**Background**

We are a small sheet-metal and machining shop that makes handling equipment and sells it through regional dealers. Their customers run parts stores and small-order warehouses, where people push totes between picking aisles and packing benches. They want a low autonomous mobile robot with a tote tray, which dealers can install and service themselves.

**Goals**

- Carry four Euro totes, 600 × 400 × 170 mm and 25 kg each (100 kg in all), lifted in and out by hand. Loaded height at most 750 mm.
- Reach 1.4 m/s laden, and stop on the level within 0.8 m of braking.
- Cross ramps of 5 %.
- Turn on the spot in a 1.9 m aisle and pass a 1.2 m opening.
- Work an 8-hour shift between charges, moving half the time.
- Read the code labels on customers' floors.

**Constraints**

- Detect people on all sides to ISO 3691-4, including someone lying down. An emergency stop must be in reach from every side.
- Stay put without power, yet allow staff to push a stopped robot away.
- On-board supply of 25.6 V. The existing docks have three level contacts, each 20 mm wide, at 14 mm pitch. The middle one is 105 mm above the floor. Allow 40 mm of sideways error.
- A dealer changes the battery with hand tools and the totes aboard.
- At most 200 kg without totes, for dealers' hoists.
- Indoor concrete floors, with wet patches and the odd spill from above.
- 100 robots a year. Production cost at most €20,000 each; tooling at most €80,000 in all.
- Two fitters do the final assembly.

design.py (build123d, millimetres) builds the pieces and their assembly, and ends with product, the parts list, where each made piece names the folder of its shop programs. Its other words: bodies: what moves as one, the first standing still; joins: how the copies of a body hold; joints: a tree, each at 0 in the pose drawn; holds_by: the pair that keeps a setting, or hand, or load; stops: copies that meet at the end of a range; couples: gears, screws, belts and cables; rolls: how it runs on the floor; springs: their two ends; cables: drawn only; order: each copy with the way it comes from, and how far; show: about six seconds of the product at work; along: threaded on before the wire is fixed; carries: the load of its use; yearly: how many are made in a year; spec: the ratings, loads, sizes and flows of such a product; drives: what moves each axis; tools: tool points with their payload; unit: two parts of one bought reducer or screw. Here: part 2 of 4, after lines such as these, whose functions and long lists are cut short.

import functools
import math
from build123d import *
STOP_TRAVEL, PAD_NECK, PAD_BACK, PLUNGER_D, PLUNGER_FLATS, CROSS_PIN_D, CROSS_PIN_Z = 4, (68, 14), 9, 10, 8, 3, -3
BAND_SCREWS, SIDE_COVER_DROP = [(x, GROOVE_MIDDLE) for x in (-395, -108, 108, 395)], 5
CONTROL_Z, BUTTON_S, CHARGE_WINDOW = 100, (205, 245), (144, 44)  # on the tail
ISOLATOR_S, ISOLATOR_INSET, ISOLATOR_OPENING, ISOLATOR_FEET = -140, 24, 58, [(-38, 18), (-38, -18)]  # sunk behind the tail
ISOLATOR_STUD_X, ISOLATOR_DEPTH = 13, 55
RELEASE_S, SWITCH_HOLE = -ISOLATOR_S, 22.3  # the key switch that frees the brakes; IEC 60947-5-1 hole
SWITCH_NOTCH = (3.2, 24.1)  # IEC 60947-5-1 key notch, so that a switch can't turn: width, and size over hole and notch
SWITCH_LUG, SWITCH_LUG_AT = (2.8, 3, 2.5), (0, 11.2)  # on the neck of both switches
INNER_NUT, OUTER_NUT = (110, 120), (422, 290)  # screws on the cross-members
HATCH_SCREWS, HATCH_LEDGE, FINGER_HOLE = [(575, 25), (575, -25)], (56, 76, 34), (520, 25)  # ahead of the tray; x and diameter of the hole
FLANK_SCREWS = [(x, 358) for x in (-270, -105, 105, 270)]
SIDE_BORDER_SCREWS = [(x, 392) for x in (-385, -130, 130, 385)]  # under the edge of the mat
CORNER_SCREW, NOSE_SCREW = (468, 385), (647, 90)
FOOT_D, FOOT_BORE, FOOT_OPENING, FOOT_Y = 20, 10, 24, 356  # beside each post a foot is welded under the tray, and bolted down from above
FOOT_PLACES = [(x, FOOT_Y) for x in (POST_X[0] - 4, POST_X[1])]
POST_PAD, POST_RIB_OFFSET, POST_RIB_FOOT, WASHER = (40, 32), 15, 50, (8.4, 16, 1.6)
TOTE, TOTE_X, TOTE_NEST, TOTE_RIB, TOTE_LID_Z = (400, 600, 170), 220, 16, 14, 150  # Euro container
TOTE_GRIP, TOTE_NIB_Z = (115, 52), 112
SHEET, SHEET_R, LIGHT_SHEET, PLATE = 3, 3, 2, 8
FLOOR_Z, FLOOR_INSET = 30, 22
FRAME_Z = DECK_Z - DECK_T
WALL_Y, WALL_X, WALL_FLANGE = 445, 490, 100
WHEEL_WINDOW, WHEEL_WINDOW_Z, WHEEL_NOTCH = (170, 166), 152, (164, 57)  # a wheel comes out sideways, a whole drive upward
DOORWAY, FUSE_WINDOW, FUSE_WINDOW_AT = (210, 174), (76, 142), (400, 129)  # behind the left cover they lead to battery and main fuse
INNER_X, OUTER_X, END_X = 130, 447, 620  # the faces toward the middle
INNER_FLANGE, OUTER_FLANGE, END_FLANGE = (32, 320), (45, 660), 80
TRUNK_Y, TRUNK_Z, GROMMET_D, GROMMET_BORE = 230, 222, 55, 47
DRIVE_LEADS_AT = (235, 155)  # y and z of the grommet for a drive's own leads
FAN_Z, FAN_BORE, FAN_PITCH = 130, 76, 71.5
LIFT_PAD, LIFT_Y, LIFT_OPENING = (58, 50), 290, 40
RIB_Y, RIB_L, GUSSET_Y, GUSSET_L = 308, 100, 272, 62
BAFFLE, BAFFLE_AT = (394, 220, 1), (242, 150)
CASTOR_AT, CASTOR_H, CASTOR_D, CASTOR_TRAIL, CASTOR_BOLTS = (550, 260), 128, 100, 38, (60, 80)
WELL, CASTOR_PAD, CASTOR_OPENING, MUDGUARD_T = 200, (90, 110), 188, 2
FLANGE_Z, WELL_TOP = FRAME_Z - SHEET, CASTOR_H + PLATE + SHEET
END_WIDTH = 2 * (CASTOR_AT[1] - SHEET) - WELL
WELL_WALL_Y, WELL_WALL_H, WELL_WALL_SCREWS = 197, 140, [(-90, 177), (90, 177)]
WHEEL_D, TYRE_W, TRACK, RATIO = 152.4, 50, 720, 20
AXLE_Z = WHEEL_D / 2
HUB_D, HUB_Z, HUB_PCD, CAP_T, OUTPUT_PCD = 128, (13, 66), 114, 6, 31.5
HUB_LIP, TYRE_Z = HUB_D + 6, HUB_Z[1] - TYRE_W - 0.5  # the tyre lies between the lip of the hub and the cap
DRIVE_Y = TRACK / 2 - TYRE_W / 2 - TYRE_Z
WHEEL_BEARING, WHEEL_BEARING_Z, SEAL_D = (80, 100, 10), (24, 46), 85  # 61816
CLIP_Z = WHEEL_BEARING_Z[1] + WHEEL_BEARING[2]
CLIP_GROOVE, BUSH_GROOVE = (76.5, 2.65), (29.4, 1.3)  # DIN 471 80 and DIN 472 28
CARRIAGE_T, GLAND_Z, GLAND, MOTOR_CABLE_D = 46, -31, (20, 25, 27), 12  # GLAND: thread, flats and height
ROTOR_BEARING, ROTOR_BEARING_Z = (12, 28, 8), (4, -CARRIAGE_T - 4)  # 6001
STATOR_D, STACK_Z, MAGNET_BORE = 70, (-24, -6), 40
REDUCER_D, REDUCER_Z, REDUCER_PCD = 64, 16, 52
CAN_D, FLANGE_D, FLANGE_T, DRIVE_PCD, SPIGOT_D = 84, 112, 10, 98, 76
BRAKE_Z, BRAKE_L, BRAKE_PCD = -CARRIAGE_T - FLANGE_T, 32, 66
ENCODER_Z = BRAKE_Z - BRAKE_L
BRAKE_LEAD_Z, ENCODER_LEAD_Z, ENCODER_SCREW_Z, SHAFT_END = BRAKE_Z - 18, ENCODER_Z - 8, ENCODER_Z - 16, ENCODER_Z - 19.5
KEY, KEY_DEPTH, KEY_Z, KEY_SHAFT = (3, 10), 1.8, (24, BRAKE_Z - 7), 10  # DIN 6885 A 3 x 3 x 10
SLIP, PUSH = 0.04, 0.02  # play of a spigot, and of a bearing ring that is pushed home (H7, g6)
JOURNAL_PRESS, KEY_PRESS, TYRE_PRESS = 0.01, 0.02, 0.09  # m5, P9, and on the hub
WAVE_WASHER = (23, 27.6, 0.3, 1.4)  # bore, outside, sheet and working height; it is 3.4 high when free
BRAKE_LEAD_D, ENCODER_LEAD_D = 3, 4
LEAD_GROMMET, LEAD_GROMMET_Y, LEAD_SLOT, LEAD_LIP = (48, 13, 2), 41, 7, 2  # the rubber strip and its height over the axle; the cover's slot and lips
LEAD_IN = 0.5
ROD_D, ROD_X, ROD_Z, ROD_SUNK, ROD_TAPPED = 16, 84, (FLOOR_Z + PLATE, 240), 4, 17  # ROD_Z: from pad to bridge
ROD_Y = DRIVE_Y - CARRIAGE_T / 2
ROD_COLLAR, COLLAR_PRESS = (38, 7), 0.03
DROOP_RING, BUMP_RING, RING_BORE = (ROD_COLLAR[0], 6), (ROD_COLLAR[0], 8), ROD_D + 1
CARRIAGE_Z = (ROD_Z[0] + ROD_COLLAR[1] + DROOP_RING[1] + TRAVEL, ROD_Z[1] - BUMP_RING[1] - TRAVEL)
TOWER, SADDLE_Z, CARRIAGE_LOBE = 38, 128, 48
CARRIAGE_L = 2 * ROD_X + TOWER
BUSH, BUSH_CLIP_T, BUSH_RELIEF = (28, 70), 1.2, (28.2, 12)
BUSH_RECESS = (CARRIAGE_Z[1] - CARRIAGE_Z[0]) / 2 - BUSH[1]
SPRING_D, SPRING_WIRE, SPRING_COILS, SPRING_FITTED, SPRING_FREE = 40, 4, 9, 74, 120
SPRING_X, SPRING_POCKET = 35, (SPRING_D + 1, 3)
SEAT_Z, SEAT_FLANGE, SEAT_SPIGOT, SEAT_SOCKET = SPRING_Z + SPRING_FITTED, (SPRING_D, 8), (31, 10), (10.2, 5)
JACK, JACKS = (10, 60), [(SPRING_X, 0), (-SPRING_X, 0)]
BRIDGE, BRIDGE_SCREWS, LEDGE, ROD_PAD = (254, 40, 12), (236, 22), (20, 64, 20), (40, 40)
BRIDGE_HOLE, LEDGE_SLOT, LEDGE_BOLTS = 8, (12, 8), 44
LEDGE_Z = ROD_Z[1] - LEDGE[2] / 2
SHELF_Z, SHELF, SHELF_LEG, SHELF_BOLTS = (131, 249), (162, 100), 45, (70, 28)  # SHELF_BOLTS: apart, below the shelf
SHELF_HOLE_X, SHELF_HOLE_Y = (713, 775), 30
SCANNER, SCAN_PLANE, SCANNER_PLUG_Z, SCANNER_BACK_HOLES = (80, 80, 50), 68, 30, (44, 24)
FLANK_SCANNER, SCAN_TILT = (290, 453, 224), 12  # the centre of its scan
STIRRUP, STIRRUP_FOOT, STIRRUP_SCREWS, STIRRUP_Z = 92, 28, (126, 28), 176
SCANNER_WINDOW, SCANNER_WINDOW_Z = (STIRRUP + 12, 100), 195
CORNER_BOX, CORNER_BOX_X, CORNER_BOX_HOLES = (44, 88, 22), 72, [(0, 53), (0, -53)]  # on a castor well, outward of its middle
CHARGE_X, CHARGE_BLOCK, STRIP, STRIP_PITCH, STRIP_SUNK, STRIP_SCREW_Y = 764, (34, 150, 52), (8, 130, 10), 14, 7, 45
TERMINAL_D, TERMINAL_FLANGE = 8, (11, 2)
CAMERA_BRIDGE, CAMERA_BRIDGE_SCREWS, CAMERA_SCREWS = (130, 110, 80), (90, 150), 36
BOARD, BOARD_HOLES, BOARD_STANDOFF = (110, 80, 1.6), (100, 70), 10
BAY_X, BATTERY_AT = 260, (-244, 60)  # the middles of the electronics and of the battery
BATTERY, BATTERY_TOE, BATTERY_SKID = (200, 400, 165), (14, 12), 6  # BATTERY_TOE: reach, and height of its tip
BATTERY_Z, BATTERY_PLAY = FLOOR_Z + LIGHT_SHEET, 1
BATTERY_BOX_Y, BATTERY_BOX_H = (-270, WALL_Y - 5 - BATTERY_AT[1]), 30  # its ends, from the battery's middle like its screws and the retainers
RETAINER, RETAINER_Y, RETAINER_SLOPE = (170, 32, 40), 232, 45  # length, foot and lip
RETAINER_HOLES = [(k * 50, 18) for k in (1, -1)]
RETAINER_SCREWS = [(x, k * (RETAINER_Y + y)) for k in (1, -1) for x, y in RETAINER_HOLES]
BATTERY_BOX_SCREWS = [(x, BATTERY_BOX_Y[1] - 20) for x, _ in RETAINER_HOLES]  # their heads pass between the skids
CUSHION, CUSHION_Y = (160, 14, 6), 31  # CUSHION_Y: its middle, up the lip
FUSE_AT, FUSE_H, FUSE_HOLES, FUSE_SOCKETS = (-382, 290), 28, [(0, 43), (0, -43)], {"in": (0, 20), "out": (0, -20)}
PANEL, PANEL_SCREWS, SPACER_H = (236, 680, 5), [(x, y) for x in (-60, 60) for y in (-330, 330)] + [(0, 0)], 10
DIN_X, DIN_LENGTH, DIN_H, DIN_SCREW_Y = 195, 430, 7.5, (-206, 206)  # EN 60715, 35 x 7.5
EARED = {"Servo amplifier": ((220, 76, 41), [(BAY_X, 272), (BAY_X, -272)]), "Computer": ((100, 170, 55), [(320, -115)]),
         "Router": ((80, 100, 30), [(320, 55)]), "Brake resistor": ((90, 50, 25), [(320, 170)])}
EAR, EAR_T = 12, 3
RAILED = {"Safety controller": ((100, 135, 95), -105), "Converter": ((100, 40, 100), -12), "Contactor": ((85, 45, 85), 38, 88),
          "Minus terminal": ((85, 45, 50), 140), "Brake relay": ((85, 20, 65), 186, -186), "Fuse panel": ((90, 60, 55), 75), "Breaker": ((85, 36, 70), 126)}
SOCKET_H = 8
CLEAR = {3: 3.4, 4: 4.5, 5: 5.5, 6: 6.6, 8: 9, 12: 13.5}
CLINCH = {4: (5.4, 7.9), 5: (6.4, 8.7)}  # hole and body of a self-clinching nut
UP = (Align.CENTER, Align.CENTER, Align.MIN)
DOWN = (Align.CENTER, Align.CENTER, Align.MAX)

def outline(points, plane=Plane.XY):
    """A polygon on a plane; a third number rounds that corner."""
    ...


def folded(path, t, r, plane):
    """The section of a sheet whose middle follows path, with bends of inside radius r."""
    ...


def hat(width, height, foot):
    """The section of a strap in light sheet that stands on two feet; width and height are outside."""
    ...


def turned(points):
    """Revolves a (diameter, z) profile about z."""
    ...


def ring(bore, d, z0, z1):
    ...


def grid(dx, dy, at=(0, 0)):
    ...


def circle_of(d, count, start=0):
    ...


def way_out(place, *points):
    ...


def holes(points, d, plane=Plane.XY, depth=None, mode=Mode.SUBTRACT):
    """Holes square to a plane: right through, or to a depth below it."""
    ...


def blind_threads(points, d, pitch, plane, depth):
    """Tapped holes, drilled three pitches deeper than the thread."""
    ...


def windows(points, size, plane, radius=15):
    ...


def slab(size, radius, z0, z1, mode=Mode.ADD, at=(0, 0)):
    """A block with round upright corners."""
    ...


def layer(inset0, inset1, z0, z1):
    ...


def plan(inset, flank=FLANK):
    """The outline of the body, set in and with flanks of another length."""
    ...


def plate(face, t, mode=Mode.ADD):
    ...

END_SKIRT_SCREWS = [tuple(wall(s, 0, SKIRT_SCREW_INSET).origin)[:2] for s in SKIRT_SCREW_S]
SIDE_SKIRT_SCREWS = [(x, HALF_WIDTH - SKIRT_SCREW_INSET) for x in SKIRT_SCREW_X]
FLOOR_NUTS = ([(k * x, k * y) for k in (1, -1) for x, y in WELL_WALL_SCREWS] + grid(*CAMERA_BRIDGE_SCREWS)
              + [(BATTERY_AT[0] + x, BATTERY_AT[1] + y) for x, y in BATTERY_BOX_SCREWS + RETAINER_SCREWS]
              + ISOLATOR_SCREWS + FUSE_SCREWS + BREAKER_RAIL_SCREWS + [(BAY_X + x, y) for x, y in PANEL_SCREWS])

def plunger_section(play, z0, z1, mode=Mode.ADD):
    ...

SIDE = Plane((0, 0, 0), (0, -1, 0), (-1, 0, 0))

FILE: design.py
def make_tote():
    width, length, height = TOTE
    body = (width - 2 * TOTE_RIB, length - 2 * TOTE_RIB)
    collar = height - 32
    with BuildPart() as tote:
        slab((body[0] - 7, body[1] - 7), 10, 0, TOTE_NEST)
        slab(body, 14, TOTE_NEST, height)
        for z in (TOTE_NEST, collar, height - 3):  # stacking rims
            slab(TOTE, 17, z, z + 3)
        with Locations(*[(0, k * y, TOTE_NEST) for y in (14, 115, 212, 250) for k in (1, -1)]):  # ribs of the long sides
            Box(width - 2, 6, height - TOTE_NEST, align=UP)
        with Locations((0, 0, collar + 15)):
            Box(width - 2, 70, 3, align=UP)
        with Locations((-155, 0, TOTE_NEST), (155, 0, TOTE_NEST)):  # ribs of the ends
            Box(6, length - 2, height - TOTE_NEST, align=UP)
        for corner in grid(width - 36, length - 36):  # corner posts
            slab((30, 30), 12, TOTE_NEST, height, at=corner)
        with Locations(*[(x, 0, collar) for x in (-76, 0, 76)]):
            Box(4, length - 2, height - collar, align=UP)
        slab((262, length - 3), 9, TOTE_NEST, collar)  # end panels, each with a grip
        half, low, high = TOTE_GRIP[0] / 2, TOTE_NEST + 3, TOTE_NEST + 3 + TOTE_GRIP[1]
        for k in (1, -1):
            extrude(outline([(-half, low), (half, low), (half, high, 8), (-half, high, 8)], Plane.XZ.offset(k * length / 2)), TOTE_RIB, both=True, mode=Mode.SUBTRACT)
        with Locations(*[(0, k * y, TOTE_NIB_Z) for y in (218, 256) for k in (1, -1)]):  # nibs beside the corner ribs
            Box(width - 2, 7, 8)
        with Locations((-161, 0, TOTE_NIB_Z), (161, 0, TOTE_NIB_Z)):
            Box(7, length - 2, 8)
        slab((body[0] - 12, body[1] - 12), 8, 3, height, Mode.SUBTRACT)
        slab((body[0] - 5, body[1] - 5), 11, TOTE_NEST + 3, TOTE_LID_Z - 3, Mode.SUBTRACT)
        slab((body[0] - 5, body[1] - 5), 11, TOTE_LID_Z, height, Mode.SUBTRACT)
    return tote.part


def make_tote_lid():
    with BuildPart() as lid:
        slab([size - 2 * TOTE_RIB - 6 for size in TOTE], 11, 0, 3)
    return lid.part


# ======== Welded frame

CASTORS = grid(2 * CASTOR_AT[0], 2 * CASTOR_AT[1])
FAN_SCREWS = grid(FAN_PITCH, FAN_PITCH)
SIDE_WALL_NUTS = FLANK_SCREWS + SIDE_BORDER_SCREWS + [(k * CORNER_SCREW[0], CORNER_SCREW[1]) for k in (1, -1)]
SHELF_SCREWS = [(k * SHELF_BOLTS[0] / 2, -SHELF_BOLTS[1]) for k in (1, -1)]
LEDGE_X = INNER_X - LEDGE[0] / 2
LEDGE_HOLES = [(BRIDGE_SCREWS[0] / 2 - LEDGE_X, k * BRIDGE_SCREWS[1] / 2) for k in (1, -1)]
LEDGE_SLOTS = [(side * ROD_Y + k * LEDGE_BOLTS / 2, LEDGE_Z) for side in (1, -1) for k in (1, -1)]


def make_floor_plate():
    with BuildPart() as floor:
        plate(plan(FLOOR_INSET), SHEET)
        holes(CASTORS, CASTOR_OPENING)
        half = [(54, WELL_WALL_Y + 4, 8), (54, DRIVE_Y + 6, 4), (78, DRIVE_Y + 6, 8), (78, WALL_Y - 2, 8)]
        for k in (1, -1):
            opening = [(x, k * y, r) for x, y, r in half] + [(-x, k * y, r) for x, y, r in half[::-1]]
            plate(outline(opening), SHEET, Mode.SUBTRACT)
            holes([(k * x, k * y) for x, y in END_SKIRT_SCREWS + SIDE_SKIRT_SCREWS], CLINCH[5][0])
        holes(FLOOR_NUTS, CLINCH[5][0])
        windows([BATTERY_AT], (130, BATTERY[1]), Plane.XY, 25)  # the battery box closes it
        holes(grid(2 * ROD_X, 2 * ROD_Y), CLEAR[8])
        holes([(0, 0)], 70)  # the code camera looks through it
    return floor.part


def flanged_wall(flange, width):
    """A wall from floor to deck on x = 0 to SHEET; its top flange ends at x = flange."""
    top = FRAME_Z - SHEET / 2
    extrude(folded([(SHEET / 2, FLOOR_Z), (SHEET / 2, top), (flange, top)], SHEET, SHEET_R, Plane.XZ), width / 2, both=True)


def make_side_wall():
    """Its y runs aft."""
    scanner = -FLANK_SCANNER[0]
    with BuildPart() as side:
        flanged_wall(-WALL_FLANGE, 2 * WALL_X)
        windows([(-BATTERY_AT[0], FLOOR_Z)], (DOORWAY[0], 2 * DOORWAY[1]), Plane.YZ, 8)  # a post rib and a cross-member are its jambs
        windows([FUSE_WINDOW_AT], FUSE_WINDOW, Plane.YZ)
        windows([(scanner, 92)], (252, 68), Plane.YZ, 25)
        windows([(scanner, SCANNER_WINDOW_Z)], SCANNER_WINDOW, Plane.YZ, 5)
        windows([(scanner + k * 104, 171) for k in (1, -1)], (44, 58), Plane.YZ)
        holes(grid(*STIRRUP_SCREWS, (scanner, STIRRUP_Z)) + BAND_SCREWS, CLINCH[5][0], Plane.YZ)
        windows([(0, WHEEL_WINDOW_Z)], WHEEL_WINDOW, Plane.YZ, 25)
        windows([(-WALL_FLANGE, 0)], (2 * WHEEL_NOTCH[1], WHEEL_NOTCH[0]), Plane.XY.offset(FRAME_Z), 6)
        holes([(y - WALL_Y, x) for x, y in SIDE_WALL_NUTS], CLINCH[5][0])
        holes([(y - WALL_Y, -x) for x, y in FOOT_PLACES], FOOT_BORE)
    return side.part


def cross_member(flange):
    reach, span = flange
    flanged_wall(-reach, 2 * WALL_Y)
    with Locations(*[(0, k * (span / 2 + 150), FRAME_Z - 10) for k in (1, -1)]):  # the web passes under the side walls' flanges
        Box(200, 300, 20, align=UP, mode=Mode.SUBTRACT)
    holes([(TRUNK_Y, TRUNK_Z), (-TRUNK_Y, TRUNK_Z)], GROMMET_D, Plane.YZ)


def make_inner_cross_member():
    with BuildPart() as member:
        cross_member(INNER_FLANGE)
        windows([(-97, 150), (97, 150)], (164, 170), Plane.YZ, 25)
        holes([(k * DRIVE_LEADS_AT[0], DRIVE_LEADS_AT[1]) for k in (1, -1)], GROMMET_D, Plane.YZ)
        with BuildSketch(Plane.YZ):
            with Locations(*LEDGE_SLOTS):
                SlotOverall(*LEDGE_SLOT, rotation=90)
        extrude(amount=SHEET, mode=Mode.SUBTRACT)
        holes([(INNER_NUT[0] - INNER_X, k * INNER_NUT[1]) for k in (1, -1)], CLINCH[5][0])
    return member.part


def make_outer_cross_member():
    with BuildPart() as member:
        cross_member(OUTER_FLANGE)
        with BuildSketch(Plane.YZ):  # grille for the fan or the sounder
            for z in range(-30, 31, 10):
                with Locations((0, FAN_Z + z)):
                    SlotOverall(round(math.sqrt(FAN_BORE ** 2 - 4 * z * z)), 6.5)
        extrude(amount=SHEET, mode=Mode.SUBTRACT)
        windows([(-100, 148), (100, 148)], (86, 184), Plane.YZ, 25)
        windows([(-375, 198), (375, 198)], (90, 84), Plane.YZ, 25)
        holes([(y, FAN_Z + z) for y, z in FAN_SCREWS], CLINCH[4][0], Plane.YZ)
        holes([(OUTER_NUT[0] - OUTER_X, k * OUTER_NUT[1]) for k in (1, -1)], CLINCH[5][0])
    return member.part


def make_baffle():
    """Closes the windows beside the fan. Air comes in at the nose's slot, passes filter, fan, computer and amplifiers, and leaves by the wheel wells."""
    with BuildPart() as baffle:
        slab(BAFFLE, 6, 0, BAFFLE[2])
        holes([(TRUNK_Y - BAFFLE_AT[0], TRUNK_Z - BAFFLE_AT[1])], GROMMET_D + 10)
    return baffle.part


def make_hatch_ledge():
    reach, width, height = HATCH_LEDGE
    with BuildPart() as ledge:
        extrude(folded([(-SHEET / 2, -height), (-SHEET / 2, -SHEET / 2), (-reach, -SHEET / 2)], SHEET, SHEET_R, Plane.XZ), width / 2, both=True)
        holes([(x - END_X, y) for x, y in HATCH_SCREWS], CLINCH[5][0])
    return ledge.part


def make_end_wall():
    with BuildPart() as end:
        flanged_wall(END_FLANGE, END_WIDTH)
        windows([(-97, 150), (97, 150)], (66, 180), Plane.YZ)
        holes([(y, level + z) for level in SHELF_Z for y, z in SHELF_SCREWS], CLINCH[5][0], Plane.YZ)
        holes([(NOSE_SCREW[0] - END_X, k * NOSE_SCREW[1]) for k in (1, -1)], CLINCH[5][0])
    return end.part


def make_castor_well():
    """With the cross-member and a mudguard it shuts the castor's spray in."""
    y, top = (WELL + SHEET) / 2, CASTOR_H + PLATE + SHEET / 2
    with BuildPart() as well:
        extrude(folded([(-y, FLOOR_Z), (-y, top), (y, top), (y, FLOOR_Z)], SHEET, SHEET_R, Plane.YZ), WELL / 2, both=True)
        holes(grid(*CASTOR_BOLTS) + [(0, 0)], CLEAR[8])
        holes([(CORNER_BOX_X, y) for _, y in CORNER_BOX_HOLES], CLINCH[5][0])
    return well.part


def make_mudguard():
    """Closes the outer end of a castor well; it is bonded on, and the well's seams are sealed, with elastic adhesive."""
    half, height = WELL / 2 + SHEET, WELL_TOP - FLOOR_Z
    with BuildPart() as guard:
        plate(outline([(-half, 0), (half, 0), (half, height, SHEET_R + SHEET), (-half, height, SHEET_R + SHEET)]), MUDGUARD_T)
    return guard.part


def make_castor_pad():
    with BuildPart() as pad:
        slab(CASTOR_PAD, 6, 0, PLATE)
        holes(grid(*CASTOR_BOLTS) + [(0, 0)], 8)  # castor bolts 80 x 60 apart; the middle thread takes an antenna
    return pad.part


def make_lifting_pad():
    with BuildPart() as pad:
        slab(LIFT_PAD, 6, 0, PLATE)
        holes([(0, 0)], 12)  # for an eye bolt M12
    return pad.part


def make_post_pad():
    with BuildPart() as pad:
        slab(POST_PAD, 6, 0, PLATE)
        holes([(0, 0)], 8)
    return pad.part


def stiffener(length, foot=WELL_TOP, tip=12):
    height = FLANGE_Z - PLATE - foot
    with BuildPart() as rib:
        plate(outline([(0, 0), (length, 0), (length, 12, 5), (tip, height, 5), (0, height)]), SHEET)
    return rib.part


def make_well_rib():
    """Braces a castor well against the cross-member."""
    return stiffener(RIB_L)


def make_gusset():
    """Stands under a lifting pad."""
    return stiffener(GUSSET_L)


def make_post_rib():
    """Takes the tray's load from a post pad down to side wall and floor."""
    return stiffener(WALL_FLANGE, FLOOR_Z, POST_RIB_FOOT)


def make_rod_pad():
    with BuildPart() as pad:
        slab(ROD_PAD, 6, 0, PLATE)
        holes([(0, 0)], CLEAR[8])
    return pad.part


def make_well_wall():
    """Closes a wheel well off from the middle bay."""
    with BuildPart() as splash:
        z = LIGHT_SHEET / 2
        extrude(folded([(-32, z), (0, z), (0, WELL_WALL_H)], LIGHT_SHEET, LIGHT_SHEET, Plane.YZ), INNER_X - 5, both=True)
        holes([(x, y - WELL_WALL_Y) for x, y in WELL_WALL_SCREWS], CLEAR[5])
    return splash.part


# ======== Castor, 100 mm, plate 100 x 85

CASTOR_AXLE = Location((-CASTOR_TRAIL, 0, CASTOR_D / 2 - CASTOR_H), (90, 0, 0))


def make_castor_plate():
    with BuildPart() as top:
        slab((85, 100), 7.5, -3, 0)
        holes(grid(*CASTOR_BOLTS), CLEAR[8])
        turned([(0, -3), (46, -3), (59, -7.5), (12, -7.5), (12, -15.7), (18, -15.7), (12, -18.7), (0, -18.7)])  # upper race and king pin
    return top.part


def make_castor_fork():
    crown, axle = -13, CASTOR_D / 2 - CASTOR_H
    with BuildPart() as fork:
        extrude(folded([(-23.25, -100), (-23.25, crown - 1.25), (23.25, crown - 1.25), (23.25, -100)], 2.5, 4, Plane.YZ), 60, both=True)
        cheek = [(32, crown), (32, crown - 10), (-CASTOR_TRAIL + 6, axle - 14, 12), (-CASTOR_TRAIL - 18, axle - 14, 12), (-32, crown)]
        extrude(outline(cheek, Plane.XZ), 40, both=True, mode=Mode.INTERSECT)
        turned([(0, crown), (64, crown), (59, -7.6), (0, -7.6)])  # lower race
        holes([(0, 0)], 12.2, depth=20)
        with Locations(CASTOR_AXLE):
            Cylinder(5, 65)
        for k in (1, -1):  # head and nut of the axle bolt
            with BuildSketch(Plane((-CASTOR_TRAIL, k * 24.5, axle), (1, 0, 0), (0, k, 0))):
                RegularPolygon(8, 6, major_radius=False)
            extrude(amount=6.5)
    return fork.part


def make_castor_wheel():
    with BuildPart() as wheel:
        half = [(5.1, 21.8), (11, 21.8), (11, 6), (33, 6), (33, 15), (38, 15), (38, 16), (CASTOR_D / 2, 16, 5)]
        revolve(outline(half + [(p[0], -p[1], *p[2:]) for p in half[::-1]], Plane.XZ), Axis.Z)
    return wheel.part


# ======== Wheel drive, with profiles as (diameter, z)

DRIVE_SCREWS, REDUCER_SCREWS, BRAKE_SCREWS = circle_of(DRIVE_PCD, 4, 45), circle_of(REDUCER_PCD, 4, 45), circle_of(BRAKE_PCD, 3, 30)
HUB_SCREWS, OUTPUT_SCREWS, COVER_SCREWS = circle_of(HUB_PCD, 6), circle_of(OUTPUT_PCD, 6), circle_of(DRIVE_PCD, 2)
CAN_END, SPINDLE_END, SPIGOT_Z = LEAD_IN - CARRIAGE_T, CLIP_Z + 8, 4 - CARRIAGE_T
WEB_Z, WASHER_Z = ROTOR_BEARING_Z[0], ROTOR_BEARING_Z[0] + ROTOR_BEARING[2]
JOURNAL, ROTOR_SEAT, SPINDLE, WHEEL_SEAT = ROTOR_BEARING[0] + JOURNAL_PRESS, ROTOR_BEARING[1] + PUSH, WHEEL_BEARING[0] - PUSH, WHEEL_BEARING[1] + SLIP
HOUSING_OUTSIDE = [(CAN_D - SLIP, CAN_END, LEAD_IN), (CAN_D - SLIP, 0), (FLANGE_D, 0, LEAD_IN), (FLANGE_D, FLANGE_T, LEAD_IN), (SEAL_D, FLANGE_T),
                   (SEAL_D, WHEEL_BEARING_Z[0], 1), (SPINDLE, WHEEL_BEARING_Z[0]), (SPINDLE, SPINDLE_END, 1)]
HOUSING_INSIDE = [(REDUCER_D, SPINDLE_END, LEAD_IN), (REDUCER_D, REDUCER_Z), (24, REDUCER_Z), (24, WASHER_Z + WAVE_WASHER[3]),
                  (ROTOR_SEAT, WASHER_Z + WAVE_WASHER[3]), (ROTOR_SEAT, WEB_Z, LEAD_IN), (STATOR_D - 4, WEB_Z), (STATOR_D - 4, STACK_Z[1]),
                  (STATOR_D + 0.05, STACK_Z[1]), (STATOR_D + 0.05, SPIGOT_Z + 0.5, LEAD_IN), (SPIGOT_D, SPIGOT_Z + 0.5), (SPIGOT_D, CAN_END, LEAD_IN)]
HUB_OUTSIDE = [(HUB_LIP, HUB_Z[0], LEAD_IN), (HUB_LIP, TYRE_Z), (HUB_D + TYRE_PRESS, TYRE_Z), (HUB_D + TYRE_PRESS, HUB_Z[1], 1)]
BETWEEN_Z = (WHEEL_BEARING_Z[0] + WHEEL_BEARING[2], WHEEL_BEARING_Z[1])
HUB_INSIDE = [(WHEEL_SEAT, HUB_Z[1], LEAD_IN), (WHEEL_SEAT, BETWEEN_Z[1]), (96, BETWEEN_Z[1]), (96, BETWEEN_Z[0]), (WHEEL_SEAT, BETWEEN_Z[0]), (WHEEL_SEAT, HUB_Z[0], 1)]
BEARING_SPACER = (WHEEL_BEARING[0] + 0.2, SEAL_D + 0.5, BETWEEN_Z[1] - BETWEEN_Z[0])
CAP_TOP, OUTPUT_Z, CAP_RIM_Z = HUB_Z[1] + CAP_T, SPINDLE_END + 0.5, CLIP_Z + 0.2
CAP_OUTSIDE = [(WHEEL_SEAT - SLIP, CAP_RIM_Z, LEAD_IN), (WHEEL_SEAT - SLIP, HUB_Z[1]), (HUB_LIP, HUB_Z[1]), (HUB_LIP, CAP_TOP, 1)]
CAP_INSIDE = [(16, CAP_TOP), (16, OUTPUT_Z, LEAD_IN), (95, OUTPUT_Z), (95, CAP_RIM_Z)]
SHIELD_OUTSIDE = [(FLANGE_D, BRAKE_Z, LEAD_IN), (FLANGE_D, -CARRIAGE_T, LEAD_IN), (SPIGOT_D - SLIP, -CARRIAGE_T), (SPIGOT_D - SLIP, SPIGOT_Z, LEAD_IN)]
SHIELD_INSIDE = [(ROTOR_SEAT, SPIGOT_Z, LEAD_IN), (ROTOR_SEAT, ROTOR_BEARING_Z[1]), (24, ROTOR_BEARING_Z[1]), (24, BRAKE_Z)]
SHAFT = [(7.98, SHAFT_END, LEAD_IN), (7.98, BRAKE_Z - 16), (KEY_SHAFT - 0.02, BRAKE_Z - 16, LEAD_IN), (KEY_SHAFT - 0.02, BRAKE_Z),
         (JOURNAL, BRAKE_Z, LEAD_IN), (JOURNAL, SPIGOT_Z), (16, SPIGOT_Z), (16, STACK_Z[0]),
         (MAGNET_BORE - SLIP, STACK_Z[0], LEAD_IN), (MAGNET_BORE - SLIP, STACK_Z[1]), (MAGNET_BORE + 3, STACK_Z[1]), (MAGNET_BORE + 3, STACK_Z[1] + 3),
         (16, STACK_Z[1] + 3), (16, WEB_Z), (JOURNAL, WEB_Z), (JOURNAL, REDUCER_Z - 2, LEAD_IN),
         (KEY_SHAFT - 0.02, REDUCER_Z - 2), (KEY_SHAFT - 0.02, REDUCER_Z + 16, LEAD_IN)]
RADIAL = Plane((0, 0, 0), (0, 0, 1), (0, 1, 0))  # looks up from the axle; its x is the drive's z
LEAD_GROMMET_AT = RADIAL.location * Pos(BRAKE_Z, 0, LEAD_GROMMET_Y)


def make_drive_housing():
    """Motor can, flange and the spindle on which the wheel runs."""
    with BuildPart() as housing:
        turned(HOUSING_OUTSIDE + HOUSING_INSIDE)
        revolve(outline(layer(CLIP_GROOVE[0] / 2, 50, CLIP_Z, CLIP_Z + CLIP_GROOVE[1]), Plane.XZ), Axis.Z, mode=Mode.SUBTRACT)
        holes(DRIVE_SCREWS, 6)
        holes(REDUCER_SCREWS, CLEAR[4])
        holes([(GLAND_Z, 0)], MOTOR_CABLE_D + 1, RADIAL.offset(CAN_D / 2), 15)  # the motor's cable
    return housing.part


def make_wheel_hub():
    with BuildPart() as hub:
        turned(HUB_OUTSIDE + HUB_INSIDE)
        blind_threads(HUB_SCREWS, 5, 0.8, Plane.XY.offset(HUB_Z[1]), 12)
    return hub.part


def make_hub_cap():
    with BuildPart() as cap:
        turned(CAP_OUTSIDE + CAP_INSIDE)
        holes(HUB_SCREWS + OUTPUT_SCREWS, CLEAR[5])
    return cap.part


def make_end_shield():
    """Steel, for the brake's disc rubs on its back."""
    with BuildPart() as shield:
        turned(SHIELD_OUTSIDE + SHIELD_INSIDE)
        holes(DRIVE_SCREWS, CLEAR[6])
        holes(BRAKE_SCREWS + COVER_SCREWS, 4)
    return shield.part


def make_rotor_shaft():
    with BuildPart() as shaft:
        turned([(0, SHAFT[0][1]), *SHAFT, (0, SHAFT[-1][1])])
        with BuildSketch(RADIAL.offset(KEY_SHAFT / 2 - KEY_DEPTH)):
            with Locations(*[(z, 0) for z in KEY_Z]):
                SlotOverall(KEY[1], KEY[0] - KEY_PRESS)
        extrude(amount=KEY[0], mode=Mode.SUBTRACT)
    return shaft.part


def make_brake_cover():
    """Its slot is open at the mouth, so that it slides on past both leads and takes their grommet between its lips."""
    end = ENCODER_Z - 23
    with BuildPart() as cover:
        revolve(outline([(42, BRAKE_Z), (42, end, 5), (0, end), (0, end + 2), (40, end + 2, 3), (40, BRAKE_Z)], Plane.XZ), Axis.Z)
        with BuildSketch(Plane.XY.offset(BRAKE_Z)):
            SlotCenterToCenter(DRIVE_PCD, 14)
            Circle(41, mode=Mode.SUBTRACT)
        extrude(amount=-4)
        holes(COVER_SCREWS, CLEAR[4])
        length, width, t = LEAD_GROMMET
        from_mouth = (Align.MAX, Align.CENTER, Align.MIN)
        with Locations(LEAD_GROMMET_AT * Pos(0, 0, -LEAD_LIP)):
            Box(length + LEAD_LIP, width + 2 * LEAD_LIP, t + 2 * LEAD_LIP, align=from_mouth)
            Box(length - 3, LEAD_SLOT, t + 2 * LEAD_LIP, align=from_mouth, mode=Mode.SUBTRACT)
        with Locations(LEAD_GROMMET_AT):
            Box(length, width + 0.4, t + 0.2, align=from_mouth, mode=Mode.SUBTRACT)
    return cover.part


def make_lead_grommet():
    """The leads are laid into it through slits. The end shield keeps it in the cover."""
    length, width, t = LEAD_GROMMET
    with BuildPart() as grommet:
        Box(length, width, t, align=(Align.MAX, Align.CENTER, Align.MIN))
        for z, d in ((BRAKE_LEAD_Z, BRAKE_LEAD_D), (ENCODER_LEAD_Z, ENCODER_LEAD_D)):
            holes([(z - BRAKE_Z, 0)], d)
            with Locations((z - BRAKE_Z, width / 2)):
                Box(0.5, width, t, align=UP, mode=Mode.SUBTRACT)
    return grommet.part


def make_wave_washer():
    bore, outside, t, height = WAVE_WASHER
    rims = [Edge.make_spline([(x, y, (height - t) * (1 + math.cos(3 * math.atan2(y, x))) / 2) for x, y in circle_of(d, 36)], periodic=True) for d in (bore, outside)]
    with BuildPart() as washer:
        plate(Face.make_surface_from_curves(*rims), t)
    return washer.part


def make_key():
    with BuildPart() as key:
        with BuildSketch():
            SlotOverall(KEY[1], KEY[0])
        extrude(amount=KEY[0])
    return key.part


def keyed_bore(z0, z1):
    holes([(0, 0)], KEY_SHAFT, Plane.XY.offset(z1), z1 - z0)
    with Locations((0, 0, z0)):
        Box(KEY[0], KEY_SHAFT / 2 + 1.4, z1 - z0, align=(Align.CENTER, Align.MIN, Align.MIN), mode=Mode.SUBTRACT)


def make_stator():
    with BuildPart() as stator:
        ring(51, STATOR_D, *STACK_Z)
        ring(52, 64, STACK_Z[0] - 7.5, STACK_Z[1] + 5)  # end windings and the Hall sensors' board
    return stator.part


def make_magnet_ring():
    with BuildPart() as rotor:
        ring(MAGNET_BORE, 49.8, *STACK_Z)
    return rotor.part


def make_reducer_ring():
    with BuildPart() as case:
        turned([(18.2, REDUCER_Z + 0.9), (14, REDUCER_Z + 0.9), (14, REDUCER_Z), (REDUCER_D - SLIP, REDUCER_Z, LEAD_IN), (REDUCER_D - SLIP, OUTPUT_Z - 2),
                (44.2, OUTPUT_Z - 2), (44.2, OUTPUT_Z - 12.2), (18.2, OUTPUT_Z - 12.2)])
        holes(REDUCER_SCREWS, 4, Plane.XY.offset(REDUCER_Z + 10), 10)
    return case.part


def make_reducer_sun():
    with BuildPart() as sun:
        ring(0, 18, REDUCER_Z + 1, OUTPUT_Z - 12.5)
        keyed_bore(REDUCER_Z, REDUCER_Z + 17)
    return sun.part


def make_reducer_carrier():
    with BuildPart() as carrier:
        ring(0, 44, OUTPUT_Z - 12, OUTPUT_Z)
        ring(0, 16 - SLIP, OUTPUT_Z, OUTPUT_Z + 4)
        holes(OUTPUT_SCREWS, 5, Plane.XY.offset(OUTPUT_Z), 10.5)
    return carrier.part


def make_brake_body():
    with BuildPart() as brake:
        ring(19, 76, ENCODER_Z, BRAKE_Z - 9.5)  # coil
        ring(19, 75, BRAKE_Z - 9.5, BRAKE_Z - 5.7)  # armature
        with Locations(*[(x, y, BRAKE_Z) for x, y in BRAKE_SCREWS]):
            Cylinder(3.5, 6, align=DOWN)
        holes(BRAKE_SCREWS, 4.3)
    return brake.part


def make_brake_disc():
    with BuildPart() as disc:
        ring(0, 57, BRAKE_Z - 5.6, BRAKE_Z - 0.1)
        ring(0, 18, BRAKE_Z - 14, BRAKE_Z)
        keyed_bore(BRAKE_Z - 14, BRAKE_Z)
    return disc.part


def make_encoder_body():
    with BuildPart() as encoder:
        ring(14.2, 44, ENCODER_Z - 13, ENCODER_Z)
        with BuildSketch(Plane.XY.offset(ENCODER_Z)):  # spring arms, under the brake's screws
            with PolarLocations(27, 3, 30):
                SlotOverall(21, 9)
        extrude(amount=-1)
        holes(BRAKE_SCREWS, 4.3)
        with Locations((0, 24, ENCODER_LEAD_Z)):
            Box(14, 10, 8)
    return encoder.part


def make_encoder_hub():
    with BuildPart() as hub:
        ring(8, 14, SHAFT_END, ENCODER_Z - 1)
        holes([(ENCODER_SCREW_Z, 0)], 3, RADIAL.offset(7), 7)
    return hub.part


def make_tyre():
    with BuildPart() as tyre:
        revolve(outline([(HUB_D / 2, 0), (WHEEL_D / 2, 0, 5), (WHEEL_D / 2, TYRE_W, 5), (HUB_D / 2, TYRE_W)], Plane.XZ), Axis.Z)
    return tyre.part


def raceway(d, section, width):
    return [(d, 0.3 * width), (d - 0.1 * section, 0.4 * width), (d - 0.1 * section, 0.6 * width), (d, 0.7 * width)]


def make_inner_ring(bore, outside, width):
    land = bore + 0.32 * (outside - bore)
    with BuildPart() as inner:
        turned([(bore, 0), (land, 0), *raceway(land, outside - bore, width), (land, width), (bore, width)])
    return inner.part


def make_outer_ring(bore, outside, width):
    """With its balls and cage."""
    seal, land = bore + 0.32 * (outside - bore) + 0.1, bore + 0.7 * (outside - bore)
    with BuildPart() as outer:
        turned([(seal, 0.3), (land, 0.3), (land, 0), (outside, 0), (outside, width), (land, width), (land, width - 0.3), (seal, width - 0.3),
                *raceway(seal, outside - bore, width)[::-1]])
    return outer.part


def make_hub_seal():
    with BuildPart() as seal:
        turned([(SEAL_D + 1, 0), (WHEEL_BEARING[1] + 0.3, 0), (WHEEL_BEARING[1] + 0.3, 9, 0.6), (96, 9), (96, 2), (90, 2), (90, 7.5), (SEAL_D + 2, 7.5), (SEAL_D, 6), (SEAL_D, 5)])
    return seal.part


def make_circlip(groove, free_edge, t, gap):
    """A ring between its groove's diameter and its free edge, with a plier hole each side of the gap."""
    with BuildPart() as clip:
        ring(*sorted((groove, free_edge)), 0, t)
        middle = (groove + free_edge) / 4
        with Locations((0, -middle)):
            Box(gap, middle, 10, mode=Mode.SUBTRACT)
        holes([(k * gap, -math.sqrt(middle ** 2 - gap ** 2)) for k in (1, -1)], t + 0.3)
    return clip.part


# ======== Suspension

CARRIAGE_LOW, CARRIAGE_HIGH, SADDLE = (z - AXLE_Z for z in (*CARRIAGE_Z, SADDLE_Z))

CARRIAGE_HALF = [(CARRIAGE_LOBE, -CARRIAGE_LOBE, 12), (CARRIAGE_LOBE, CARRIAGE_LOW, 9), (CARRIAGE_L / 2, CARRIAGE_LOW, 2), (CARRIAGE_L / 2, CARRIAGE_HIGH, 2),
                 (ROD_X - TOWER / 2, CARRIAGE_HIGH, 2), (ROD_X - TOWER / 2, SADDLE, 9)]
CARRIAGE_OUTLINE = CARRIAGE_HALF + [(-x, y, r) for x, y, r in CARRIAGE_HALF[::-1]]
ROD_L = ROD_Z[1] + ROD_SUNK - ROD_Z[0]
ROD = [(0, 0), (ROD_D, 0, LEAD_IN), (ROD_D, ROD_L, LEAD_IN), (0, ROD_L)]
COLLAR = [(ROD_COLLAR[0], 0), ROD_COLLAR, (ROD_D - COLLAR_PRESS, ROD_COLLAR[1], LEAD_IN), (ROD_D - COLLAR_PRESS, 0)]
SEAT = [(0, -SEAT_SPIGOT[1]), (SEAT_SPIGOT[0], -SEAT_SPIGOT[1], 2), (SEAT_SPIGOT[0], 0), (SEAT_FLANGE[0], 0, LEAD_IN), (*SEAT_FLANGE, LEAD_IN), (0, SEAT_FLANGE[1])]


def make_carriage():
    with BuildPart() as carriage:
        extrude(outline(CARRIAGE_OUTLINE), CARRIAGE_T, dir=(0, 0, -1))
        holes([(0, 0)], CAN_D)
        chamfer(carriage.faces().sort_by(Axis.Z)[-1].inner_wires()[0].edges(), LEAD_IN)
        holes(DRIVE_SCREWS, CLEAR[6])
        rods = [(-CARRIAGE_T / 2, k * ROD_X) for k in (1, -1)]
        holes(rods, BUSH[0], RADIAL)
        holes(rods, BUSH_RELIEF[0], RADIAL.offset(CARRIAGE_HIGH), BUSH_RELIEF[1])
        for end, turn in ((CARRIAGE_LOW, Rot()), (CARRIAGE_HIGH, Rot(180, 0, 0))):
            with Locations(*[RADIAL.offset(end).location * Pos(*p) * turn for p in rods]):
                Cone(BUSH[0] / 2 + LEAD_IN, BUSH[0] / 2, LEAD_IN, align=UP, mode=Mode.SUBTRACT)
                with Locations((0, 0, BUSH_RECESS)):
                    Cylinder(BUSH_GROOVE[0] / 2, BUSH_GROOVE[1], align=DOWN, mode=Mode.SUBTRACT)
        holes([(-CARRIAGE_T / 2, k * SPRING_X) for k in (1, -1)], SPRING_POCKET[0], RADIAL.offset(SADDLE), SPRING_POCKET[1])
        holes([(GLAND_Z, 0)], GLAND[0], RADIAL.offset(SADDLE), 20)  # M20 x 1.5 for the gland
    return carriage.part


def make_rod():
    """Shafting that is bought with annealed ends, so that they can be tapped. It is clamped by its whole end faces, 113 mm2 each."""
    with BuildPart() as rod:
        turned(ROD)
        for end in (Plane.XY.offset(ROD_L), -Plane.XY):
            blind_threads([(0, 0)], 8, 1.25, end, ROD_TAPPED)
    return rod.part


def make_rod_collar():
    """Pressed on the foot of a rod: the lower stop, which also keeps carriage and springs captive when the drive is out."""
    with BuildPart() as collar:
        turned(COLLAR)
    return collar.part


def make_spring_seat():
    """A jack screw in the bridge presses it down, 9 N a turn, once the drive is bolted in; backed off, it leaves the spring free."""
    with BuildPart() as seat:
        turned(SEAT)
        holes([(0, 0)], SEAT_SOCKET[0], Plane.XY.offset(SEAT_FLANGE[1]), SEAT_SOCKET[1])
    return seat.part


def make_sleeve(bore, d, height):
    with BuildPart() as sleeve:
        ring(bore, d, 0, height)
    return sleeve.part


def make_bearing_spacer():
    return make_sleeve(*BEARING_SPACER)


def make_spring():
    return make_sleeve(SPRING_D - 2 * SPRING_WIRE, SPRING_D, SPRING_FITTED)


def make_droop_ring():
    return make_sleeve(RING_BORE, *DROOP_RING)


def make_bump_ring():
    return make_sleeve(RING_BORE, *BUMP_RING)


def make_bridge():
    with BuildPart() as bridge:
        Box(*BRIDGE, align=UP)
        rods = [(ROD_X, 0), (-ROD_X, 0)]
        holes(rods, CLEAR[8])
        holes(rods, ROD_D, Plane.XY.offset(ROD_SUNK), ROD_SUNK)  # H7 on the h6 shafting
        holes(JACKS, JACK[0])
        holes(grid(*BRIDGE_SCREWS), BRIDGE_HOLE)
    return bridge.part


def make_ledge():
    with BuildPart() as ledge:
        Box(*LEDGE)
        holes(LEDGE_HOLES, 6)
        holes([(k * LEDGE_BOLTS / 2, 0) for k in (1, -1)], 6, Plane.YZ)
    return ledge.part


# ======== Brackets, battery box and electronics plate

STRIP_LEVELS = (-STRIP_PITCH, 0, STRIP_PITCH)
STRIP_SCREWS = [(k * STRIP_SCREW_Y, z) for z in STRIP_LEVELS for k in (1, -1)]
CHARGE_HOLES = [(SHELF_HOLE_X[1] - CHARGE_X, k * SHELF_HOLE_Y) for k in (1, -1)]


def ear_holes(size):
    return grid(size[0] - 20, size[1] + EAR)


UNIT_SCREWS = [(x + dx, y + dy) for size, places in EARED.values() for x, y in places for dx, dy in ear_holes(size)]
PANEL_THREADS = [(x - BAY_X, y) for x, y in UNIT_SCREWS + [(DIN_X, y) for y in DIN_SCREW_Y]]


def make_sensor_bracket():
    with BuildPart() as bracket:
        extrude(folded([(SHEET / 2, -SHELF_LEG), (SHEET / 2, SHEET / 2), (SHELF[0], SHEET / 2)], SHEET, SHEET_R, Plane.XZ), SHELF[1] / 2, both=True)
        holes(SHELF_SCREWS, CLEAR[5], Plane.YZ)
        holes([(x - END_X - SHEET, k * SHELF_HOLE_Y) for x in SHELF_HOLE_X for k in (1, -1)], CLEAR[4])
    return bracket.part


FLANK_SCANNER_AT = Pos(*FLANK_SCANNER) * Rot(-SCAN_TILT, 0, 0) * Plane((0, 0, -SCAN_PLANE), (0, 1, 0), (0, 0, -1)).location
STIRRUP_AT = Plane((FLANK_SCANNER[0], WALL_Y + SHEET + LIGHT_SHEET, STIRRUP_Z), (0, 0, 1), (0, -1, 0)).location
STIRRUP_BACK = STIRRUP_AT.inverse() * FLANK_SCANNER_AT * Plane((-SCANNER[0] / 2, 0, -SCANNER[2] / 2), (0, 0, -1), (-1, 0, 0)).location
STIRRUP_HOLES = grid(*SCANNER_BACK_HOLES[::-1], (SCANNER_PLUG_Z - SCANNER[2] / 2, 0))


def make_scanner_stirrup():
    """Holds a scanner by its back in a window of the side wall; its wedge-shaped cheeks give the tilt. Its x points up."""
    t, half = LIGHT_SHEET, SCANNER[2] / 2
    y, leg = (STIRRUP - t) / 2, 4 * t
    cheek = [(half, leg), (-half, leg), *[(p.X, p.Z) for p in way_out(STIRRUP_BACK, (-half, 0, -leg), (half, 0, -leg))]]
    with BuildPart() as stirrup:
        extrude(STIRRUP_BACK * folded([(-y, -leg), (-y, t / 2), (y, t / 2), (y, -leg)], t, t, Plane.YZ), half, both=True)
        for k in (1, -1):
            extrude(outline(cheek, Plane.XZ.offset(-k * y)), t / 2, both=True)
            extrude(folded([(k * y, leg), (k * y, t / 2), (k * (y + STIRRUP_FOOT), t / 2)], t, t, Plane.YZ), half, both=True)
        holes(grid(*STIRRUP_SCREWS[::-1]), CLEAR[5])
        holes(STIRRUP_HOLES, CLEAR[4], Plane(STIRRUP_BACK))
        windows([(SCANNER_PLUG_Z - half, 0)], (26, 26), Plane(STIRRUP_BACK), 3)
    return stirrup.part


def make_camera_bridge():
    with BuildPart() as bridge:
        extrude(hat(*CAMERA_BRIDGE[1:], 32), CAMERA_BRIDGE[0] / 2, both=True)
        holes(grid(*CAMERA_BRIDGE_SCREWS), CLEAR[5])
        holes(grid(*BOARD_HOLES), 4.2)
        holes(circle_of(CAMERA_SCREWS, 2), CLEAR[4])
    return bridge.part


def make_battery_box():
    """A channel in which the battery slides to the doorway on the left."""
    x, z = (BATTERY[0] + BATTERY_PLAY + LIGHT_SHEET) / 2, LIGHT_SHEET / 2
    far, near = BATTERY_BOX_Y
    with BuildPart() as box:
        extrude(folded([(-x, BATTERY_BOX_H), (-x, z), (x, z), (x, BATTERY_BOX_H)], LIGHT_SHEET, LIGHT_SHEET, Plane.XZ.offset(-far)), near - far, dir=(0, 1, 0))
        holes(BATTERY_BOX_SCREWS + RETAINER_SCREWS, CLEAR[5])
    return box.part


def make_retainer():
    """Its lip wedges a toe of the battery down through a cushion. The far one stays in; the near one comes out with two screws."""
    length, foot, lip = RETAINER
    slope, z = math.radians(RETAINER_SLOPE), SHEET / 2
    y = z * math.tan(slope / 2)
    with BuildPart() as retainer:
        extrude(folded([(foot, z), (y, z), (y - lip * math.cos(slope), z + lip * math.sin(slope))], SHEET, SHEET_R, Plane.YZ), length / 2, both=True)
        holes(RETAINER_HOLES, CLEAR[5])
    return retainer.part


def make_cushion():
    """Drawn free; the battery squeezes it by 30 %."""
    with BuildPart() as cushion:
        slab(CUSHION, 2, 0, CUSHION[2])
    return cushion.part


def make_isolator_bracket():
    height = CONTROL_Z - FLOOR_Z
    with BuildPart() as bracket:
        extrude(folded([(-50, SHEET / 2), (-SHEET / 2, SHEET / 2), (-SHEET / 2, height + 25)], SHEET, SHEET_R, Plane.XZ), 28, both=True)
        holes([(0, height)], SWITCH_HOLE, Plane.YZ)
        with BuildSketch(Plane.YZ), Locations((0, height)):
            Rectangle(SWITCH_NOTCH[0], SWITCH_NOTCH[1] - SWITCH_HOLE / 2, align=(Align.CENTER, Align.MIN))
        extrude(amount=-SHEET, mode=Mode.SUBTRACT)
        holes(ISOLATOR_FEET, CLEAR[5])
    return bracket.part


def make_electronics_plate():
    with BuildPart() as panel:
        slab(PANEL, 8, 0, PANEL[2])
        holes(PANEL_SCREWS, CLEAR[5])
        holes(PANEL_THREADS, 4)
    return panel.part


def make_charge_block():
    with BuildPart() as block:
        Box(*CHARGE_BLOCK, align=(Align.MIN, Align.CENTER, Align.CENTER))
        with Locations(*[(CHARGE_BLOCK[0], 0, z) for z in STRIP_LEVELS]):
            Box(2 * STRIP_SUNK, CHARGE_BLOCK[1], STRIP[2] + 0.4, mode=Mode.SUBTRACT)
        holes(STRIP_SCREWS, TERMINAL_D, Plane.YZ)
        blind_threads(CHARGE_HOLES, 4, 0.7, Plane.XY.offset(CHARGE_BLOCK[2] / 2), 11)
    return block.part


TERMINAL = [(CLEAR[4], -TERMINAL_FLANGE[1]), (TERMINAL_FLANGE[0], -TERMINAL_FLANGE[1]), (TERMINAL_FLANGE[0], 0), (TERMINAL_D - 0.2, 0),
            (TERMINAL_D - 0.2, CHARGE_BLOCK[0] - STRIP_SUNK, 0.3), (CLEAR[4], CHARGE_BLOCK[0] - STRIP_SUNK)]


def make_terminal_bush():
    """Carries the charging current through the block, and lets its screw clamp metal to metal."""
    with BuildPart() as bush:
        turned(TERMINAL)
    return bush.part


def make_charge_strip():
    with BuildPart() as strip:
        Box(*STRIP, align=(Align.MIN, Align.CENTER, Align.CENTER))
        holes([(STRIP_SCREW_Y, 0), (-STRIP_SCREW_Y, 0)], 4, Plane.YZ)
    return strip.part


def make_motion_board():
    with BuildPart() as board:
        Box(*BOARD, align=UP)
        holes(grid(*BOARD_HOLES), 3.2)
    return board.part


# ======== Bought electrics

# The keyed sockets on top of each unit, about its middle
SOCKETS = {
    "Servo amplifier": {name: (21 * k - 84, 0) for k, name in enumerate(
        ("supply", "return", "bus", "logic", "motor", "encoder", "link", "resistor", "bus out"))},
    "Computer": {"supply": (-38, 72), "router": (-13, 72), "board": (12, 72), "safety": (37, 72), "floor camera": (-26, -72), "battery": (-1, -72), "depth camera": (24, -72)},
    "Router": {"supply": (-26, -35), "computer": (0, -35), "antenna 1": (26, 35), "antenna 2": (26, -35)},
    "Brake resistor": {"left": (30, 0), "right": (-30, 0)},
    "Safety controller": {"corner 1": (40, -55), "corner 2": (20, -55), "corner 3": (0, -55), "corner 4": (-20, -55), "scanner 1": (-40, -55),
                          "scanner 2": (30, -25), "scanner 3": (10, -25), "scanner 4": (-10, -25), "stop": (-30, -25), "release": (35, 5),
                          "speed 1": (15, 5), "speed 2": (-15, 5), "computer": (-35, 5), "supply": (38, 40), "coil 1": (-10, 55), "coil 2": (10, 55),
                          "brake 1": (-35, 55), "brake 2": (-35, 30)},
    "Converter": {"in": (-38, 9), "minus": (-38, -10), "board": (-19, 9), "router": (0, 9), "computer": (19, 9), "safety": (38, 9), "logic 1": (-19, -10), "logic 2": (0, -10)},
    "Contactor": {"in 1": (30, 10), "in 2": (30, -10), "coil": (0, 0), "out 1": (-30, 10), "out 2": (-30, -10)},
    "Minus terminal": {"minus": (0, -10), "return 1": (-30, 10), "return 2": (-30, -10), "logic": (30, 10)},
    "Brake relay": {"key": (-30, 0), "next": (-10, 0), "safety": (10, 0), "brake": (30, 0)},
    "Fuse panel": {"plus": (30, -15), "drive 1": (-30, 15), "drive 2": (-10, 15), "logic": (10, 15)},
    "Breaker": {"in": (30, 0), "out": (-30, 0)},
    "Corner box": {"stop": (10, 30), "sensor": (10, 10), "lamp": (10, -10), "input 1": (10, -30), "input 2": (-10, -30),
                   "safety": (-10, 30), "sensor out": (-10, 10), "lamp in": (-10, -10)},
}
BATTERY_FACE = Plane((0, BATTERY[1] / 2, 0), (-1, 0, 0), (0, 1, 0)).location  # the end that looks to the doorway; its x runs aft
BATTERY_SOCKETS = {name: (x, 120) for name, x in (("reserve", 82), ("data", 64), ("plus", 42), ("charge 1", 10), ("charge 2", -10), ("charge 3", -30), ("minus", -70))}


def sockets(places, z):
    with Locations(*[(x, y, z) for x, y in places.values()]):
        Box(14, 16, SOCKET_H, align=UP)
        with Locations((0, 9)):
            Box(4, 2, SOCKET_H - 2, align=UP)  # latch


def make_eared_unit(name):
    size = EARED[name][0]
    with BuildPart() as unit:
        slab(size, 4, 0, size[2])
        slab((size[0], size[1] + 2 * EAR), 4, 0, EAR_T)
        if name == "Computer":  # cooling fins
            with Locations((0, 0, size[2])), GridLocations(0, 9, 1, 13):
                Box(size[0], 5, 24, mode=Mode.SUBTRACT)
        if name in ("Servo amplifier", "Brake resistor"):
            with Locations(*[(0, k * size[1] / 2, z) for k in (1, -1) for z in range(9, size[2] - 3, 6)]):
                Box(size[0], 14, 3, mode=Mode.SUBTRACT)
        holes(ear_holes(size), CLEAR[4])
        sockets(SOCKETS[name], size[2])
    return unit.part


def make_railed_unit(name):
    """Stands on the rail's lips, z = 0; its clip hooks under them."""
    size = RAILED[name][0]
    with BuildPart() as unit:
        slab(size, 2, 0, size[2])
        for k in (1, -1):
            hook = [(k * x, z) for x, z in ((17.5, 0), (20, 0), (20, -4), (18, -4), (17, -1), (17.5, -1))]
            extrude(outline(hook, Plane.XZ), size[1] / 2 - 3, both=True)
        sockets(SOCKETS[name], size[2])
    return unit.part


def make_din_rail(length, screws):
    with BuildPart() as rail:
        top = DIN_H - 0.5
        extrude(folded([(-17.5, top), (-13, top), (-13, 0.5), (13, 0.5), (13, top), (17.5, top)], 1, 0.8, Plane.XZ), length / 2, both=True)
        holes([(0, y) for y in screws], 5.3)
    return rail.part


def make_battery():
    with BuildPart() as battery:
        slab(BATTERY, 8, BATTERY_SKID, BATTERY[2])
        end, (reach, tip) = BATTERY[1] / 2, BATTERY_TOE
        for x in (-80, 0, 80):  # skids with ramped ends
            extrude(outline([(-end, BATTERY_SKID), (15 - end, 0), (end - 15, 0), (end, BATTERY_SKID)], Plane.YZ.offset(x)), 12, both=True)
        toe = [(end, BATTERY_SKID), (end + reach, BATTERY_SKID), (end + reach, tip), (end, tip + reach * math.tan(math.radians(RETAINER_SLOPE)))]
        for k in (1, -1):
            extrude(outline([(k * y, z) for y, z in toe], Plane.YZ), RETAINER[0] / 2, both=True)
        with Locations((-65, -60, BATTERY[2]), (65, -60, BATTERY[2])):  # sunk handles
            Box(50, 120, 60, mode=Mode.SUBTRACT)
            Box(14, 120, 10, align=DOWN)
        with Locations(BATTERY_FACE * Pos(0, 70)):  # and one to pull it out by
            Box(120, 50, 60, mode=Mode.SUBTRACT)
            Box(120, 14, 10, align=DOWN)
        with Locations(BATTERY_FACE):
            sockets(BATTERY_SOCKETS, 0)
    return battery.part


def make_main_fuse():
    with BuildPart() as holder:
        slab((36, 104), 6, 0, EAR_T)
        slab((32, 66), 4, 0, FUSE_H)
        holes(FUSE_HOLES, CLEAR[5])
        sockets(FUSE_SOCKETS, FUSE_H)
    return holder.part


def make_corner_box():
    """The leads of a cover plug into it."""
    with BuildPart() as box:
        slab((CORNER_BOX[0], CORNER_BOX[1] + 36), 6, 0, EAR_T)
        slab(CORNER_BOX, 4, 0, CORNER_BOX[2])
        holes(CORNER_BOX_HOLES, CLEAR[5])
        sockets(SOCKETS["Corner box"], CORNER_BOX[2])
    return box.part


SCANNER_BACK = grid(*SCANNER_BACK_HOLES, (0, -SCANNER_PLUG_Z))
SCANNER_HOLES = grid(SHELF_HOLE_X[1] - SHELF_HOLE_X[0], 2 * SHELF_HOLE_Y)


def make_scanner():
    """Hangs from z = 0 and scans through its hood. Built in, it sees 190 degrees at an end and 175 along a flank, so that the four fields overlap."""
    with BuildPart() as scanner:
        slab(SCANNER, 12, -SCANNER[2], 0)
        turned([(0, -SCANNER[2]), (76, -SCANNER[2]), (66, -75), (68, -75), (68, -78), (0, -78)])
        with Locations((-SCANNER[0] / 2, 0, -SCANNER_PLUG_Z)):
            Box(24, 22, 22)
        holes(SCANNER_HOLES, 4, depth=11)
        holes(SCANNER_BACK, 4, SIDE.offset(SCANNER[0] / 2), 10)
    return scanner.part


def make_depth_camera():
    with BuildPart() as camera:
        with BuildSketch(Plane.YZ):
            with Locations((0, 18.5)):
                SlotOverall(96, 25)
        extrude(amount=12.5, both=True)
        Box(20, 72, 8, align=UP)
        holes([(y, 19) for y in (-32, -12, 12, 32)], 11, Plane.YZ.offset(12.5), 2)
        holes([(0, SHELF_HOLE_Y), (0, -SHELF_HOLE_Y)], 4, Plane.XY.offset(11), 11)
    return camera.part


def make_floor_camera():
    with BuildPart() as camera:
        slab((60, 60), 6, -35, 0)
        ring(34, 54, -40, -35)  # ring light
        ring(0, 22, -45, -35)
        holes(circle_of(CAMERA_SCREWS, 2), 4, depth=12)
    return camera.part


def make_fan():
    with BuildPart() as fan:
        slab((80, 80), 4, 0, 25)
        holes([(0, 0)], FAN_BORE)
        holes(FAN_SCREWS, 4.3)
        ring(0, 35, 0, 23)
        with PolarLocations(0, 2, 0, 180):
            Box(78, 4, 3, align=UP)
        with Locations((0, 0, 14)), PolarLocations(25.5, 7):
            Box(20, 20, 1.2, rotation=(45, 0, 0))
    return fan.part


def make_fan_guard():
    """On the inlet, with a filter mat under its snap-on grille."""
    with BuildPart() as guard:
        slab((84, 84), 6, 0, 2)
        ring(0, 82, 2, 10)
        for d in range(20, 81, 15):
            revolve(outline(layer(d / 2 - 7, d / 2 - 2, 8, 10), Plane.XZ), Axis.Z, mode=Mode.SUBTRACT)
        holes([(0, 0)], FAN_BORE, Plane.XY.offset(4), 4)
        holes(FAN_SCREWS, 4.3)
    return guard.part


def make_sounder():
    with BuildPart() as sounder:
        slab((82, 82), 6, 0, 3)
        turned([(0, 3), (76, 3), (44, 20), (44, 34), (0, 34)])
        revolve(outline([(0, 9), (10, 14), (35, 0), (0, 0)], Plane.XZ), Axis.Z, mode=Mode.SUBTRACT)
        holes(FAN_SCREWS, 4.3)
    return sounder.part


def make_antenna():
    with BuildPart() as antenna:
        turned([(0, -10), (8, -10), (8, 0), (30, 0), (30, 14, 2), (14, 14), (11, 50, 2), (0, 50)])
    return antenna.part


def make_panel_device(d, head, head_h, length):
    """A threaded barrel behind z = 0, with a head in front."""
    with BuildPart() as device:
        turned([(0, -length), (d, -length), (d, 0), (head, 0), (head, head_h, head_h / 3), (0.75 * d, head_h), (0.75 * d, head_h - 0.5), (0, head_h - 0.5)])
    return device.part


def isolator_spindle(mode):
    """Square, with a bead over which the knob snaps."""
    slab((8, 8), 1, 6, 14, mode)
    slab((8.6, 8), 1, 11, 13, mode)


def make_isolator():
    """Its body lies behind the bracket, with two M10 studs; its neck comes through."""
    with BuildPart() as isolator:
        ring(0, 46, -40, -SHEET)
        ring(0, 22, -SHEET, 6)
        slab(SWITCH_LUG, 0.5, -SHEET, SWITCH_LUG[2] - SHEET, at=SWITCH_LUG_AT)
        isolator_spindle(Mode.ADD)
        holes([(ISOLATOR_STUD_X, 0), (-ISOLATOR_STUD_X, 0)], 10, Plane.XY.offset(-40), ISOLATOR_DEPTH - 40, Mode.ADD)
    return isolator.part


def make_isolator_knob():
    with BuildPart() as knob:
        ring(0, 40, 6, 9)
        slab((36, 12), 4, 9, 21)
        isolator_spindle(Mode.SUBTRACT)
    return knob.part


def make_release_switch():
    with BuildPart() as switch:
        add(make_panel_device(22, 30, 9, 45))
        slab(SWITCH_LUG, 0.5, -SWITCH_LUG[2], 0, at=SWITCH_LUG_AT)
        slab((2, 9), 0.5, 3, 9, Mode.SUBTRACT)  # keyway
    return switch.part


def make_emergency_stop():
    with BuildPart() as button:
        turned([(0, -47), (22, -47), (22, 0), (29.5, 0), (29.5, 11), (20, 11), (20, 20), (40, 24), (40, 39, 5), (0, 39)])
    return button.part


def make_stop_switch():
    with BuildPart() as switch:
        turned([(0, -34), (16, -34), (16, 0), (20, 0), (20, 4), (0, 4)])
        plunger_section(0.1, -12, 8, Mode.SUBTRACT)
        holes([(0, 0)], 13, Plane.XY.offset(-12), 2.5 + STOP_TRAVEL)
    return switch.part
